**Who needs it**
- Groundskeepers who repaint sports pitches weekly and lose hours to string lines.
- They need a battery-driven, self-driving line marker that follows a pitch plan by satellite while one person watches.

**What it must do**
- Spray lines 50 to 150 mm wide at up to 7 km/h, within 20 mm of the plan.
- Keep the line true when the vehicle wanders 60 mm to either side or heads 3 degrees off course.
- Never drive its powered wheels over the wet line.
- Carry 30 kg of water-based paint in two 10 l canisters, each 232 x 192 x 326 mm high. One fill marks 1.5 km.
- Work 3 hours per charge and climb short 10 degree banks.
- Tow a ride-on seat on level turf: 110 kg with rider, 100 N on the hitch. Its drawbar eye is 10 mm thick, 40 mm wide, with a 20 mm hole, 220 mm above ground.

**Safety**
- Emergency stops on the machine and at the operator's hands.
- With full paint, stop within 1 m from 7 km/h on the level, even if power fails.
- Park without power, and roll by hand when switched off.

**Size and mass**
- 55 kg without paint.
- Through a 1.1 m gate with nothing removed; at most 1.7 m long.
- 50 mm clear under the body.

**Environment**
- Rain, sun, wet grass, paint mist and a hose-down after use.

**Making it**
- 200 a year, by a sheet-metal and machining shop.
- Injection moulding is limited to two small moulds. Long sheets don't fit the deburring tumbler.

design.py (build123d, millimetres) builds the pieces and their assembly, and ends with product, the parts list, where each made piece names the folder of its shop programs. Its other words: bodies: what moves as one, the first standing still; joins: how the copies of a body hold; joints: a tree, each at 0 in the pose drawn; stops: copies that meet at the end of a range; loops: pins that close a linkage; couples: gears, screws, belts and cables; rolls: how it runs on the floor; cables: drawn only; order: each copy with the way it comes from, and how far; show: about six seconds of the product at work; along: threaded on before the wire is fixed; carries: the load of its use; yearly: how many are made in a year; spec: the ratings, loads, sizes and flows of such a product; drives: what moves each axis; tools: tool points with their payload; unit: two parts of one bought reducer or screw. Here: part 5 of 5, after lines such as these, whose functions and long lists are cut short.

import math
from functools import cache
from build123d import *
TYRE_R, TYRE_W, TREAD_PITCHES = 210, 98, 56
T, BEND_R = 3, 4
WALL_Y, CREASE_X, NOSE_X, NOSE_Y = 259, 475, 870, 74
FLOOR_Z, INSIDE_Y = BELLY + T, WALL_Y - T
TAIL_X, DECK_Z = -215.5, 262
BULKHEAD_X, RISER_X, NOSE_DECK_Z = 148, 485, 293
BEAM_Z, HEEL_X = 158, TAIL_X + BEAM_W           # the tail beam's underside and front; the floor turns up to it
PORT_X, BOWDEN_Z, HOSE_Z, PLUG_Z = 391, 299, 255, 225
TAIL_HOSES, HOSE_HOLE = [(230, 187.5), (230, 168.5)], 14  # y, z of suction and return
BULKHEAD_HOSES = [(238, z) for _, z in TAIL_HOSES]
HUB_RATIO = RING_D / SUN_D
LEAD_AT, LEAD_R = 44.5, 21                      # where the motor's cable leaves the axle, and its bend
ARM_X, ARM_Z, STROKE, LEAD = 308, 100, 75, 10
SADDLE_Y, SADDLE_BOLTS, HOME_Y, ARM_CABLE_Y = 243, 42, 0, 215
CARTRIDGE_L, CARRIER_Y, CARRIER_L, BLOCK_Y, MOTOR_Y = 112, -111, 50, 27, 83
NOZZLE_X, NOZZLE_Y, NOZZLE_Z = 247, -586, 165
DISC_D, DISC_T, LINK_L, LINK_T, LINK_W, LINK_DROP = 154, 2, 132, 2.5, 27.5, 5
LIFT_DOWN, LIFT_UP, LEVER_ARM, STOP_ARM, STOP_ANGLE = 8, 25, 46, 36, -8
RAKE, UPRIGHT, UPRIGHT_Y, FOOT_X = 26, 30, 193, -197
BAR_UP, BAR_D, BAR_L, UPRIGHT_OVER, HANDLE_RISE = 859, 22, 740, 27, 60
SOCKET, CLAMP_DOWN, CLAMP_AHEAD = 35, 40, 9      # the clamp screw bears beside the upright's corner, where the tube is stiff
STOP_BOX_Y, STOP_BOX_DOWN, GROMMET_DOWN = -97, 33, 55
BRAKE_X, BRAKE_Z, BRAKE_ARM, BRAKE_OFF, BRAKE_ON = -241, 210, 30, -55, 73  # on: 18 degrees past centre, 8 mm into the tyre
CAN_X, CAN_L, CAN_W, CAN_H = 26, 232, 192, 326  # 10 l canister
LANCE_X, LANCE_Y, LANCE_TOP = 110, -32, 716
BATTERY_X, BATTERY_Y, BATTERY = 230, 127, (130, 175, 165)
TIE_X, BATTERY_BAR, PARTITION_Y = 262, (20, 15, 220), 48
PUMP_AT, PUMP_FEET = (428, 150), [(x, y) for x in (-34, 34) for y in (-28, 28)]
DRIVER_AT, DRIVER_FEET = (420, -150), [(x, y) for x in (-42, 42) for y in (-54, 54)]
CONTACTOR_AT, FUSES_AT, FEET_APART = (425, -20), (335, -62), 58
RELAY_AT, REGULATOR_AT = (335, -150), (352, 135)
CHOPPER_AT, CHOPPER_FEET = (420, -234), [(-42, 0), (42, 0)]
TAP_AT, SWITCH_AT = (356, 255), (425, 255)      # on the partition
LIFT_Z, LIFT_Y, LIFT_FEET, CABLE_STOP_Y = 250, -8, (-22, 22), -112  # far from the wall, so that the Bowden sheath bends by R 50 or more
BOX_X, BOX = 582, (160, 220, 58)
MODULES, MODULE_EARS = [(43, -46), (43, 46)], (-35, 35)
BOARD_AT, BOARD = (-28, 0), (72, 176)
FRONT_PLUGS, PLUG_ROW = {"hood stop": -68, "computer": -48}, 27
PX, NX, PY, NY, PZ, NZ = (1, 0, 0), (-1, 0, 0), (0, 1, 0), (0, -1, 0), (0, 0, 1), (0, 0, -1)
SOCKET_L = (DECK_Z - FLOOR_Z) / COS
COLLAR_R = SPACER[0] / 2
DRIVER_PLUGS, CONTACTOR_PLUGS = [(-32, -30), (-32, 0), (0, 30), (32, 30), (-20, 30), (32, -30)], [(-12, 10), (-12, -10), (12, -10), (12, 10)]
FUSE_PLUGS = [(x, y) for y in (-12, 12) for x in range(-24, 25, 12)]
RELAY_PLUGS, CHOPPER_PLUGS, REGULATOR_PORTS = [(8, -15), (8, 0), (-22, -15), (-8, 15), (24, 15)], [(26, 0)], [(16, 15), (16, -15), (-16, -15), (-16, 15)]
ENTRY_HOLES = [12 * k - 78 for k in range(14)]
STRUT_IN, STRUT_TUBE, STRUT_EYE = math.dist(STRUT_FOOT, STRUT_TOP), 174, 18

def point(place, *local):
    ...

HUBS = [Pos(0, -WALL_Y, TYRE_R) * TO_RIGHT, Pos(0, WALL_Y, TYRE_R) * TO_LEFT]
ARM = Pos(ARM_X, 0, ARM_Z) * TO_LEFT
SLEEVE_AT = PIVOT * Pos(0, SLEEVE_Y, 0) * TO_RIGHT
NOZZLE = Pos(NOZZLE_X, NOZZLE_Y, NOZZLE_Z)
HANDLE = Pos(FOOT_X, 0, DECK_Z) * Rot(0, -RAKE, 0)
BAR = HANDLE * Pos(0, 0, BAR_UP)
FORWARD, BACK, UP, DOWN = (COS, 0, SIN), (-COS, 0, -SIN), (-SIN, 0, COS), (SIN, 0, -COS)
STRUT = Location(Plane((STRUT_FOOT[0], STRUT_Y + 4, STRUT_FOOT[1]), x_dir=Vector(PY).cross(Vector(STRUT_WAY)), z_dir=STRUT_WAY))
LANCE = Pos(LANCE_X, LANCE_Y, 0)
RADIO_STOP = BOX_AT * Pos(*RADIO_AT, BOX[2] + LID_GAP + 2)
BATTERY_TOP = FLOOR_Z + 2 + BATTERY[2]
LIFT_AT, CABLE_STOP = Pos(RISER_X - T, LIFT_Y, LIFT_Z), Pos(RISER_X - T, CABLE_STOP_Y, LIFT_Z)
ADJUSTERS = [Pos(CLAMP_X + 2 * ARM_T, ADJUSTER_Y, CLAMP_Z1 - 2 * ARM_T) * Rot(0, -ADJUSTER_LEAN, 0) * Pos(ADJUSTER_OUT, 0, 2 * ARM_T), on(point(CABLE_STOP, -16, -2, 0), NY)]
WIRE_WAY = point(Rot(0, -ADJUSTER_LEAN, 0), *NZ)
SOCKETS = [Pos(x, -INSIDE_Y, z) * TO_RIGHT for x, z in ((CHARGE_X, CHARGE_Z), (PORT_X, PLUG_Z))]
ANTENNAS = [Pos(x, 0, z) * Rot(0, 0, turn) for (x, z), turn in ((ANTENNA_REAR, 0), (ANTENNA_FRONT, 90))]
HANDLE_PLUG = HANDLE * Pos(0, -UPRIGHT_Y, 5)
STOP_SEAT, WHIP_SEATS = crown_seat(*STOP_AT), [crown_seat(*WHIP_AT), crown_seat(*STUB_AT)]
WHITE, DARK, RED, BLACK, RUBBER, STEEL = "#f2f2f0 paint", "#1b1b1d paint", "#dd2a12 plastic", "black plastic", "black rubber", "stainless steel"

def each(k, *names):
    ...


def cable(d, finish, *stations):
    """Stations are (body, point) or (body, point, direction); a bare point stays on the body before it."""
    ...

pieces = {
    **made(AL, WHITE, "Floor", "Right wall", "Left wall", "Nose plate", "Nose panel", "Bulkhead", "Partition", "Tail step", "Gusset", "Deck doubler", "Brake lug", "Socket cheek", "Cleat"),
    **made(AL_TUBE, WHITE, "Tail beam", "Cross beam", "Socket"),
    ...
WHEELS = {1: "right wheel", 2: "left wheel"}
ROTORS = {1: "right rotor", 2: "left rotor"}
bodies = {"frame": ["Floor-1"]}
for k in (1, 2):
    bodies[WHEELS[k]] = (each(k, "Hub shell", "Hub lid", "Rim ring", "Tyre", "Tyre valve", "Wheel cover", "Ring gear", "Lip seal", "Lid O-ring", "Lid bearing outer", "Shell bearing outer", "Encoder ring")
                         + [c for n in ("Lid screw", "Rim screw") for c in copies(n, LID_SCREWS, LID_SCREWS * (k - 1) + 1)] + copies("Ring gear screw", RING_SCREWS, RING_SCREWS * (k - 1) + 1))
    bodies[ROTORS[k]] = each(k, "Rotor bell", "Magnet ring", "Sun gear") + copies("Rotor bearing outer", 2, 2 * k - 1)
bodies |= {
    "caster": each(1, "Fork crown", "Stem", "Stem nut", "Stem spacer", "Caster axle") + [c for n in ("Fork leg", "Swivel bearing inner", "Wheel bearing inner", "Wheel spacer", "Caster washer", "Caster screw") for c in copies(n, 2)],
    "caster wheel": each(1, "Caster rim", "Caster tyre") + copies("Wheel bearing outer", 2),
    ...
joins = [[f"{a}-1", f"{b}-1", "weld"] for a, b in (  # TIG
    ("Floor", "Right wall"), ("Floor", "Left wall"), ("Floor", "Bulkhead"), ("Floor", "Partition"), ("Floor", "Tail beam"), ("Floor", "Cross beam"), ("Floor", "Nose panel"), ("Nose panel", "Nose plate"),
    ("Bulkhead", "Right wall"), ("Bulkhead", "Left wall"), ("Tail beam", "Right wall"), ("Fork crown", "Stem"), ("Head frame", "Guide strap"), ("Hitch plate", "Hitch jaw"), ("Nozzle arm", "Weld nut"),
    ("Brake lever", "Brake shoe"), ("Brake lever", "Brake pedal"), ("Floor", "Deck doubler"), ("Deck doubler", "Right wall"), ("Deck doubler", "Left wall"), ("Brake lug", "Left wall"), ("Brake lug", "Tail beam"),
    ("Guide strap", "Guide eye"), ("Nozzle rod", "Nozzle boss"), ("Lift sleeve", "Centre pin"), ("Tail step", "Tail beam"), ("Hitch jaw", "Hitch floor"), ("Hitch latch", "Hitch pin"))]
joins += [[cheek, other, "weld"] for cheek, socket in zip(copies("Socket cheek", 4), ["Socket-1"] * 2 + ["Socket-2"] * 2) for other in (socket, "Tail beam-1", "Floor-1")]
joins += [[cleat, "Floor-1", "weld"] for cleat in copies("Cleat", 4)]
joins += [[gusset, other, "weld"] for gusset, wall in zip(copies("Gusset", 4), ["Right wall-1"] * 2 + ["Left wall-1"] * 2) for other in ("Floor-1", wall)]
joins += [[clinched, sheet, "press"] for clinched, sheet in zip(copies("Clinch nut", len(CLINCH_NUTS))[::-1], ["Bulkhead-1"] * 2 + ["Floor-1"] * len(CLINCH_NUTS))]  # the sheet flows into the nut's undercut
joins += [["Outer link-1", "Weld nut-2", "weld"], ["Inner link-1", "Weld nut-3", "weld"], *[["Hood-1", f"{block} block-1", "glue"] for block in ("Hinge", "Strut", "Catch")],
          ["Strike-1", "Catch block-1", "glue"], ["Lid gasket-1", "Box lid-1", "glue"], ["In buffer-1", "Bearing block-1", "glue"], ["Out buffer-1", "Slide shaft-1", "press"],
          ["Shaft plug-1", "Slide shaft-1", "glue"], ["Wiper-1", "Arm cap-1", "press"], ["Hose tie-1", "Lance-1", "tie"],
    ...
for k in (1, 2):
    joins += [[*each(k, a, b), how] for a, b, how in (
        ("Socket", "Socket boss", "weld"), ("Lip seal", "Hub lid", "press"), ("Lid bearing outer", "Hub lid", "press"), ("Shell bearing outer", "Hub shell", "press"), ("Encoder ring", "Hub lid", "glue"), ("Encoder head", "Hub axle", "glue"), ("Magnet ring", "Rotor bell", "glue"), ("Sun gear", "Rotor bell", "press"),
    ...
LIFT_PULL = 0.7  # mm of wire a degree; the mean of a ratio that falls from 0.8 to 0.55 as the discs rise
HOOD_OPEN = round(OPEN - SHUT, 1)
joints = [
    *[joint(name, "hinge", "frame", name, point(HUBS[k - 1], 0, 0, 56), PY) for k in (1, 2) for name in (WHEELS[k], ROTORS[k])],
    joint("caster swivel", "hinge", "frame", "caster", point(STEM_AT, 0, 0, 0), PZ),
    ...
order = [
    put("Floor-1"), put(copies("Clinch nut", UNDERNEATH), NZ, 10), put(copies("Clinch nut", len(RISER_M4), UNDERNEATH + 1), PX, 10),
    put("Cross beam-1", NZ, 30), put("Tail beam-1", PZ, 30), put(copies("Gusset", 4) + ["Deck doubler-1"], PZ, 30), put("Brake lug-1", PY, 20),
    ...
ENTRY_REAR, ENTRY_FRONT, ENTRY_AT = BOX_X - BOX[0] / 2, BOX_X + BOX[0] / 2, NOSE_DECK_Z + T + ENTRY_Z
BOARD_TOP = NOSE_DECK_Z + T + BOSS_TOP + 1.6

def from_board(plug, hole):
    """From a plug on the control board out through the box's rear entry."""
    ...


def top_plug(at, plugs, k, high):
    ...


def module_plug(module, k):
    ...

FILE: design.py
def from_hood(seat, depth, y, hole):
    """Down from a fitting, forward under the hood, round at the hinge and in through the box's front entry."""
    x, y0, z = point(seat, 0, 0, -depth)
    s = math.copysign(1, y)
    return [("hood", (x, y0, z), NZ), (x + 30, (y0 + y) / 2, min(z - 16, 400)), ((690, y, 386), PX), ((790, y, 368), (1, 0, -0.4)),
            ("frame", (808, y + 2 * s, 345), NZ), ((775, y + 6 * s, 326), NX), ((ENTRY_FRONT + 8, ENTRY_HOLES[hole], ENTRY_AT), NX), ((ENTRY_FRONT - 6, ENTRY_HOLES[hole], ENTRY_AT), NX)]


def into_hub(s):
    """Along the wall, through the bulkhead and the hollow axle, out of its slot and along the stator's notch to the windings."""
    return [((285, s * 243, TYRE_R), NX), ((BULKHEAD_X - 10, s * 243, TYRE_R), NX), ((26, s * 206, TYRE_R), NX), ((0, s * 232, TYRE_R), (0, s, 0)),
            ((0, s * (WALL_Y + LEAD_AT - LEAD_R), TYRE_R), (0, s, 0)), ((-LEAD_R, s * (WALL_Y + LEAD_AT), TYRE_R), NX), ((-50, s * (WALL_Y + LEAD_AT), TYRE_R), NX)]


def encoder_lead(hub):
    """The encoder's cores leave the hybrid cable's end, and run inboard of the stator's web to the head."""
    way = lambda *local: tuple(Vector(point(hub, *local)) - hub.position)
    return cable(2, RUBBER, ("frame", point(hub, -44, 0, LEAD_AT - 3), way(0, 0, -1)), (point(hub, -37, 7, 33), way(1, 1, -0.2)), (point(hub, -10, 22, 31.25), way(1, 0, 0)))


def bow(a, b):
    """A half round from one upright plug to another."""
    span, high = Vector(b[0] - a[0], b[1] - a[1], 0), max(a[2], b[2]) + 2
    return [("frame", a, PZ), ((*a[:2], high), PZ), (((a[0] + b[0]) / 2, (a[1] + b[1]) / 2, high + span.length / 2), tuple(span)), ((*b[:2], high), NZ), (b, NZ)]


def through_tail(hose):
    """Through the tail beam, between gussets and canister, and through the bulkhead."""
    (y, z), ahead = TAIL_HOSES[hose], BULKHEAD_HOSES[hose][0]
    return [((x, y, z), PX) for x, y in ((TAIL_X - 4, y), (HEEL_X + 20, y), (-40, 201), (40, 201), (BULKHEAD_X - 8, ahead), (290, ahead))]


def battery_leads(s, first):
    """Plus and minus from a battery's plug to the fuse box."""
    return [cable(6, finish, ("frame", (BATTERY_X + 50, s * BATTERY_Y + y, BATTERY_TOP + 12), PZ), ((x - 15, s * (BATTERY_Y - 18) + y, 350), (1, -s * 0.8, 0)), ((x, (s * (BATTERY_Y - 45) + y + end[1]) / 2, 290), (0, -s * 0.5, -1)), (end, NZ))
            for finish, y, x, end in (("red rubber", -s * 5, 314, FUSES[first]), (RUBBER, s * 5, 326, FUSES[first + 1]))]


DRIVER, FUSES, CONTACTOR = ([top_plug(at, plugs, k, high) for k in range(len(plugs))] for at, plugs, high in ((DRIVER_AT, DRIVER_PLUGS, 32), (FUSES_AT, FUSE_PLUGS, 28), (CONTACTOR_AT, CONTACTOR_PLUGS, 50)))
RELAY, CHOPPER, REGULATOR = ([top_plug(at, plugs, k, high) for k in range(len(plugs))] for at, plugs, high in ((RELAY_AT, RELAY_PLUGS, 44), (CHOPPER_AT, CHOPPER_PLUGS, 32), (REGULATOR_AT, REGULATOR_PORTS, 34)))
SWITCH = [(SWITCH_AT[0] + x, PARTITION_Y - T - 36, SWITCH_AT[1]) for x in (-12, 12)]
TAP_Y, PUMP_Y, HOSE, BOWDEN_X = PARTITION_Y + 14, PUMP_AT[1] + 58, "#e9ece8 plastic", RISER_X - T - 16
BOWDEN = [("frame", (BOWDEN_X, CABLE_STOP_Y - 26, LIFT_Z), NY), (((BOWDEN_X + PORT_X) / 2, (CABLE_STOP_Y - 26 - WALL_Y + 12) / 2, (LIFT_Z + BOWDEN_Z) / 2), (-5, -1, 3.3)), ((PORT_X, -WALL_Y + 12, BOWDEN_Z), NY),
          ((PORT_X, -WALL_Y - 16, BOWDEN_Z), NY), (392, -322, 328),
          (378, -362, 400), ("head", (323, -420, 450)), (252, -485, 420), (223, -507, 355), (point(ADJUSTERS[0], 0, 0, 24), WIRE_WAY)]
INLET = NOZZLE * Pos(9.5 + 6, 0, 9)

# Supply: two 24 V 25 Ah batteries, each through a 40 A fuse and an ideal diode to the main switch; all returns meet on the fuse box's negative bus.
#   Charging: the wall's socket, through a 10 A fuse and a diode to each battery.
#   24 V standing, 8 A: main switch, through a 10 A fuse to the control board; behind a 3 A fuse it feeds the computer, the home sensor, the radio stop's receiver, both stop channels and a 5 V 1 A converter for the controller.
#   24 V switched, 60 A peak: the contactor's first pole, precharged, to the wheel driver (2 x 25 A peak); its second pole, 8 A, back to the board for pump, valve, arm motor and lift actuator.
#   Braking: the diodes let nothing back into the batteries, so the chopper on the wheel driver's bus burns it above 30 V; a stop from 7 km/h gives 180 J, a 10 degree bank 200 W.
#   Stop, channel A: 24 V through one contact of each button and of the radio stop to the contactor's coil; it cuts every drive and shuts the valve.
#   Stop, channel B: the brake relay's coil through the other contact of each button and of the radio stop to ground. Without current the relay parts both motors from the driver and shorts their phases:
#     they brake with about 33 N m each at speed, stop 93 kg from 7 km/h in 0.6 m, and hold it to a creep of 0.2 m/s on 10 degrees. Its lever frees the wheels for pushing.
#   The controller reads both channels and the switched rail, and won't start if they disagree; a short between the channels blows the 3 A fuse.
#   Wheel motors, Hall sensors and encoders: the wheel driver, through the brake relay, by one hybrid cable through each axle. Pump, valve: low-side switches on the board.
#   Arm motor: its own driver, step and direction from the board. Lift actuator: its own driver, a pulse from the board. Receiver and antennas: 5 V from the computer.
#   Leads of more than one core are drawn as one cable
cables = [
    *battery_leads(-1, 0), *battery_leads(1, 5),
    cable(8, "red rubber", ("frame", FUSES[7], PZ), ((362, -48, 238), (1, 0, 0.7)), (402, -30, 255), (SWITCH[0], PY)),
    cable(8, RUBBER, *bow(DRIVER[4], FUSES[3])),
    cable(5, "red rubber", ("frame", (SWITCH[1][0], SWITCH[1][1], SWITCH[1][2] + 3), NY), ((420, -40, 276), (-1, -0.6, 0)), (375, -56, 262), (FUSES[8], NZ)),
    cable(8, "red rubber", ("frame", SWITCH[1], NY), ((438, -16, 228), NZ), (CONTACTOR[3], NZ)),
    cable(8, "red rubber", ("frame", CONTACTOR[2], PZ), ((433, -72, 224), NY), (DRIVER[2], NZ)),
    cable(5, RUBBER, *bow(DRIVER[5], CHOPPER[0])),
    *[cable(6.8, RUBBER, *bow(DRIVER[k], RELAY[k])) for k in (0, 1)],
    cable(6.8, RUBBER, ("frame", RELAY[2], PZ), ((312, -190, 212), NY), ((310, -218, TYRE_R), NY), *into_hub(-1)),
    cable(6.8, RUBBER, ("frame", RELAY[3], PZ), ((352, -118, 230), (1, 0.8, 0.2)), ((384, -68, 230), PY), (372, -10, 216), (322, 28, 211), ((310, 80, TYRE_R), PY), ((310, 218, TYRE_R), PY), *into_hub(1)),
    *[encoder_lead(hub) for hub in HUBS],
    cable(5, RUBBER, *from_board("supply", 7), (440, 0, 338), (378, -34, 290), (372, -38, 222), (FUSES[9], NZ)),
    cable(5, RUBBER, *from_board("switched", 8), (450, 12, 322), (398, -2, 280), (CONTACTOR[0], NZ)),
    cable(4, RUBBER, *from_board("coil", 5), (450, -20, 320), (418, -26, 275), (CONTACTOR[1], NZ)),
    cable(4, RUBBER, *from_board("brake", 6), (445, -12, 330), (390, -85, 290), (RELAY[4], NZ)),
    cable(4, RUBBER, *from_board("lift", 4), (470, -20, 312), (point(LIFT_AT, -16, 25, 20), NZ)),
    cable(4, RUBBER, *from_board("driver", 3), (455, -60, 320), (442, -112, 255), (DRIVER[3], NZ)),
    cable(4, RUBBER, *from_board("valve", 1), (450, -80, 325), (400, -170, 240), ((PORT_X, -INSIDE_Y + 20, PLUG_Z), NY)),
    cable(3, RUBBER, *from_board("home", 9), (420, 28, 330), (330, 12, 270), ((ARM_X, HOME_Y, ARM_Z + 59), NZ)),
    cable(5, RUBBER, *from_board("pump", 12), (445, 76, 310), ((PUMP_AT[0], PUMP_AT[1] - 64, FLOOR_Z + 72), NZ)),
    cable(4, RUBBER, *from_board("radio stop", 11), ((468, 56, 372), PZ), ((528, 60, 408), PX), (point(RADIO_STOP, -30, -15, 28), NZ)),
    cable(5, RUBBER, *from_board("arm", 10), (440, 60, 330), (385, 130, 290), (334, 196, 240), ((ARM_X, ARM_CABLE_Y, 158), NZ), ((ARM_X, ARM_CABLE_Y, 122), NZ), ((ARM_X, ARM_CABLE_Y - 15, ARM_Z + 7), NY),
          (point(ARM, 0, -7, MOTOR_Y + 92), NY)),
    # the handle's stop lead parts at its plug, and a bridging plug closes the loop while the handle is off;
    # above the plug it is a coiled cord, which stretches as the handle is raised or drawn out; drawn straight
    cable(4, RUBBER, *from_board("handle stop", 2), (440, -70, 338), (345, -170, 280), (322, -225, 190), ((290, -243, 170), NX), ((BULKHEAD_X - 10, -243, 170), NX), ((40, -199, 166), NX), ((-70, -199, 166), NX),
          (point(HANDLE, SOCKET / 2 + 4, -UPRIGHT_Y, -SOCKET_L), BACK), (point(HANDLE, SOCKET / 2 - 4, -UPRIGHT_Y, -SOCKET_L), BACK), (point(HANDLE, 0, -UPRIGHT_Y, -SOCKET_L + 15), UP), ("handle plug", point(HANDLE_PLUG, 0, 0, 0), UP),
          (point(HANDLE_PLUG, 0, 0, 80), UP), ("handle", point(HANDLE, 0, -UPRIGHT_Y, BAR_UP / 2), UP), (point(BAR, 0, -UPRIGHT_Y + 2, -GROMMET_DOWN - 15), UP),
          (point(BAR, 0, -UPRIGHT_Y - UPRIGHT / 2 - 1, -GROMMET_DOWN), NY), (point(BAR, 17, -UPRIGHT_Y - 31, -GROMMET_DOWN - 4), FORWARD), (point(BAR, 32, -UPRIGHT_Y, -GROMMET_DOWN - 12), PY),
          point(BAR, 16, -156, -62), (point(BAR, 17 - COLLAR_R, STOP_BOX_Y - 30, -STOP_BOX_DOWN), PY)),
    cable(4, RUBBER, *from_hood(STOP_SEAT, 44.5, -70, 0), (615, -78, 338), ((BOX_X + BOARD_AT[0] + PLUG_ROW, FRONT_PLUGS["hood stop"], BOARD_TOP), NZ)),
    cable(3, RUBBER, *from_hood(WHIP_SEATS[0], 14, -62, 1), (module_plug(0, 2), NZ)),
    cable(3, RUBBER, *from_hood(WHIP_SEATS[1], 14, 70, 13), ((642, 55, 344), NY), (module_plug(1, 2), NZ)),
    cable(3, RUBBER, ("frame", point(ANTENNAS[1], 38, 0, 6), PY), ((732, 58, 362), NX), ((ENTRY_FRONT + 8, ENTRY_HOLES[12], ENTRY_AT), NX), ((ENTRY_FRONT - 6, ENTRY_HOLES[12], ENTRY_AT), NX), (module_plug(1, 3), NZ)),
    cable(3, RUBBER, ("frame", point(ANTENNAS[0], 38, 0, 6), PX), (400, 55, 372), ((ENTRY_REAR - 6, ENTRY_HOLES[13], ENTRY_AT), PX), ((ENTRY_REAR + 6, ENTRY_HOLES[13], ENTRY_AT), PX),
          ((595, 64, 344), PX), (module_plug(1, 1), NZ)),
    cable(4, RUBBER, ("frame", (BOX_X + BOARD_AT[0] + PLUG_ROW, FRONT_PLUGS["computer"], BOARD_TOP), PZ), ((597, -54, 343), (1, -0.4, 0)), (module_plug(0, 0), NZ)),
    cable(4, RUBBER, ("frame", module_plug(0, 1), PZ), ((BOX_X + MODULES[0][0] - 14, 0, 345), PY), (module_plug(1, 0), NZ)),
    cable(5, RUBBER, ("frame", point(SOCKETS[0], 0, 0, -20), PY), (334, -190, 280), (336, -105, 235), (FUSES[2], NZ)),
    # the valve's lead hangs from the wall to the head
    cable(5, RUBBER, ("frame", point(SOCKETS[1], 0, 0, 46), NY), (372, -350, 212), (330, -400, 192), ("head", (255, -440, 225)), (218, -475, 272), (208, -530, 278), (200, -570, 232),
          ("nozzle", (150, -584, 205)), ((126, NOZZLE_Y, 172), NZ), (point(NOZZLE, -96, 0, -16), PX)),
    # Bowden sheath, lined with PTFE, and its wire, whose crimped eye lifts the discs; they sink by their weight
    cable(5, RUBBER, *BOWDEN),
    cable(1.5, "steel", ("lift rod", point(LIFT_AT, -16, -80, 0), NY), *BOWDEN, (point(ADJUSTERS[0], 0, 0, -12), WIRE_WAY),
          ("sleeve", point(SLEEVE_AT, -LEVER_ARM - 0.8, 2, -1), WIRE_WAY)),
    # paint: suction from the lance; pump, regulator, tap, nozzle; the regulator holds 3 bar and returns the rest to the canister, and so does the tap when it is turned to mix
    cable(10, HOSE, ("frame", point(LANCE, -28, 0, LANCE_TOP + 11), NX), (44, LANCE_Y, 712), (-8, LANCE_Y, 655), (-69, LANCE_Y, 535), (-139, -30, 425), (-180, 10, 345), (-222, 120, 305), (-250, 200, 278),
          ((-252, 226, 222), NZ), *through_tail(0), ((338, 230, 226), (0.2, -0.15, 1)), ((375, 218, 264), (1, -0.3, 0)), ((PUMP_AT[0] - 18, PUMP_Y, FLOOR_Z + 86), NZ)),
    cable(6, HOSE, ("frame", (PUMP_AT[0] + 18, PUMP_Y, FLOOR_Z + 86), PZ), ((412, 172, 256), (-1, -0.7, 0)), (REGULATOR[0], NZ)),
    cable(6, HOSE, ("frame", REGULATOR[1], PZ), (378, 120, 226), ((406, 84, TAP_AT[1]), NY), ((TAP_AT[0] + 28, TAP_Y, TAP_AT[1]), NX)),
    cable(6, HOSE, ("frame", (TAP_AT[0] - 28, TAP_Y, TAP_AT[1]), NX), ((306, 84, TAP_AT[1]), PY), (324, 114, 232), (REGULATOR[2], NZ)),
    cable(8, HOSE, ("frame", point(LANCE, -12.5, 0, 400), PZ), (point(LANCE, -12.5, 0, 470), PZ), (point(LANCE, -11, 0, 620), PZ), (82, LANCE_Y, 696), ((48, LANCE_Y, 702), (-1, 0, -0.5)), (0, LANCE_Y, 648), (-61, LANCE_Y, 530),
          (-131, -30, 418), (-176, 10, 334), (-226, 118, 294), (-260, 194, 268), ((-262, 220, 208), NZ), *through_tail(1), ((336, 214, 190), (0.3, -1, 1)), ((338, 176, 210), NY), (REGULATOR[3], NZ)),
    cable(6, HOSE, ("frame", (TAP_AT[0], TAP_Y, TAP_AT[1] + 28), PZ), ((362, 35, 312), NY), (372, -110, 290), ((PORT_X, -235, HOSE_Z), NY), ((PORT_X, -WALL_Y - 8, HOSE_Z), NY), (432, -315, 280), (464, -375, 268),
          ("head", (440, -440, 250)), (368, -505, 242), ("nozzle", (305, -572, 224)), (point(INLET, 14.4, 0, 19.2), (-0.6, 0, -0.8))),
]

product = {
    "name": "Autonomous sports field line marker",
    "yearly": 200,
    "pieces": pieces,
    "bodies": bodies,
    "joins": joins,
    "joints": joints,
    "stops": [
        {"joint": "arm", "at": STROKE, "between": ["Out buffer-1", "Arm bush-2"]},
        {"joint": "arm", "at": -STROKE, "between": ["Ball nut-1", "In buffer-1"]},
        *[{"joint": "disc lift", "at": at, "between": ["Lift lever-1", "Lift stop-1"]} for at in (-LIFT_DOWN, LIFT_UP)],
        {"joint": "hood", "at": HOOD_OPEN, "between": ["Strut tube-1", "Strut rod-1"]},
        {"joint": "parking brake", "at": BRAKE_ON, "between": ["Brake lever-1", "Brake stop-1"]},
    ],
    "loops": [{"between": ["strut tube", "hood"], "at": list(point(STRUT, 0, 0, STRUT_IN)), "axis": list(PY)}],
    "couples": [
        *[{"follows": ROTORS[k], "drive": WHEELS[k], "ratio": -HUB_RATIO, "between": each(k, "Sun gear", "Ring gear"), "unit": True} for k in (1, 2)],
        {"follows": "arm screw", "drive": "arm", "ratio": 360 / LEAD, "between": ["Ball screw-1", "Ball nut-1"], "unit": True},
        {"follows": "disc lift", "drive": "lift pull", "ratio": 1 / LIFT_PULL, "cable": True},
    ],
    "drives": [
        # 535 degrees a second is 7.06 km/h; the driver gives one wheel its peak, for turning, but both together 55 N m forward at most: with the seat on and the canisters empty, 66 N m would lift the caster
        *[{"joint": WHEELS[k], "by": each(k, "Stator", "Magnet ring"), "rated": 21, "peak": 45, "speed": 535} for k in (1, 2)],
        {"joint": "arm", "by": ["Arm motor-1", "Arm motor shaft-1"], "rated": 100, "peak": 150, "speed": 150},  # limited by its driver, so that a caught disc can't bend the pivot pin
        {"joint": "lift pull", "by": ["Lift actuator-1", "Lift rod-1"], "rated": 60, "peak": 100, "speed": 20},
    ],
    "tools": [{"on": "Nozzle tip-1", "at": list(point(NOZZLE, 0, 0, -73)), "payload_kg": 0}, {"on": "Floor-1", "at": [CAN_X, 0, FLOOR_Z], "payload_kg": 30}],
    "rolls": {"along": [1, 0, 0], "wheels": [["right wheel", "Tyre-1"], ["left wheel", "Tyre-2"], ["caster wheel", "Caster tyre-1"]]},
    "carries": [{"on": ["Floor-1"], "newtons": 300}],
    "cables": cables,
    "order": order,
    "show": [
        {"move": {"lift pull": LIFT_UP * LIFT_PULL, "arm": -60}, "seconds": 0.8},
        {"move": {"caster swivel": 35, "right wheel": 60, "left wheel": -60}, "seconds": 0.7},
        {"move": {"caster swivel": 0, "right wheel": 0, "left wheel": 0, "arm": 0, "lift pull": -LINK_DROP * LIFT_PULL}, "seconds": 0.9},
        {"move": {"roll": 500, "arm": 50, "outer disc": 370, "inner disc": 370}, "seconds": 1.4, "steady": True},
        {"move": {"roll": 1000, "arm": -30, "outer disc": 740, "inner disc": 740}, "seconds": 1.4, "steady": True},
        {"move": {"lift pull": LIFT_UP * LIFT_PULL, "arm": 0}, "seconds": 0.8},
    ],
    "spec": {"grams": 55000, "volts": 24, "flows": [
        {"of": "water", "in": list(point(LANCE, -14, 0, FLOOR_Z + 11)), "out": list(point(LANCE, -26, 0, LANCE_TOP + 11)), "bore": 6},  # suction lance; the paint is water-based
        {"of": "water", "bar": 3, "in": list(point(INLET, 13.2, 0, 17.6)), "out": list(point(NOZZLE, 0, 0, -70.2)), "bore": 1},  # hose fitting to nozzle tip
    ]},
}
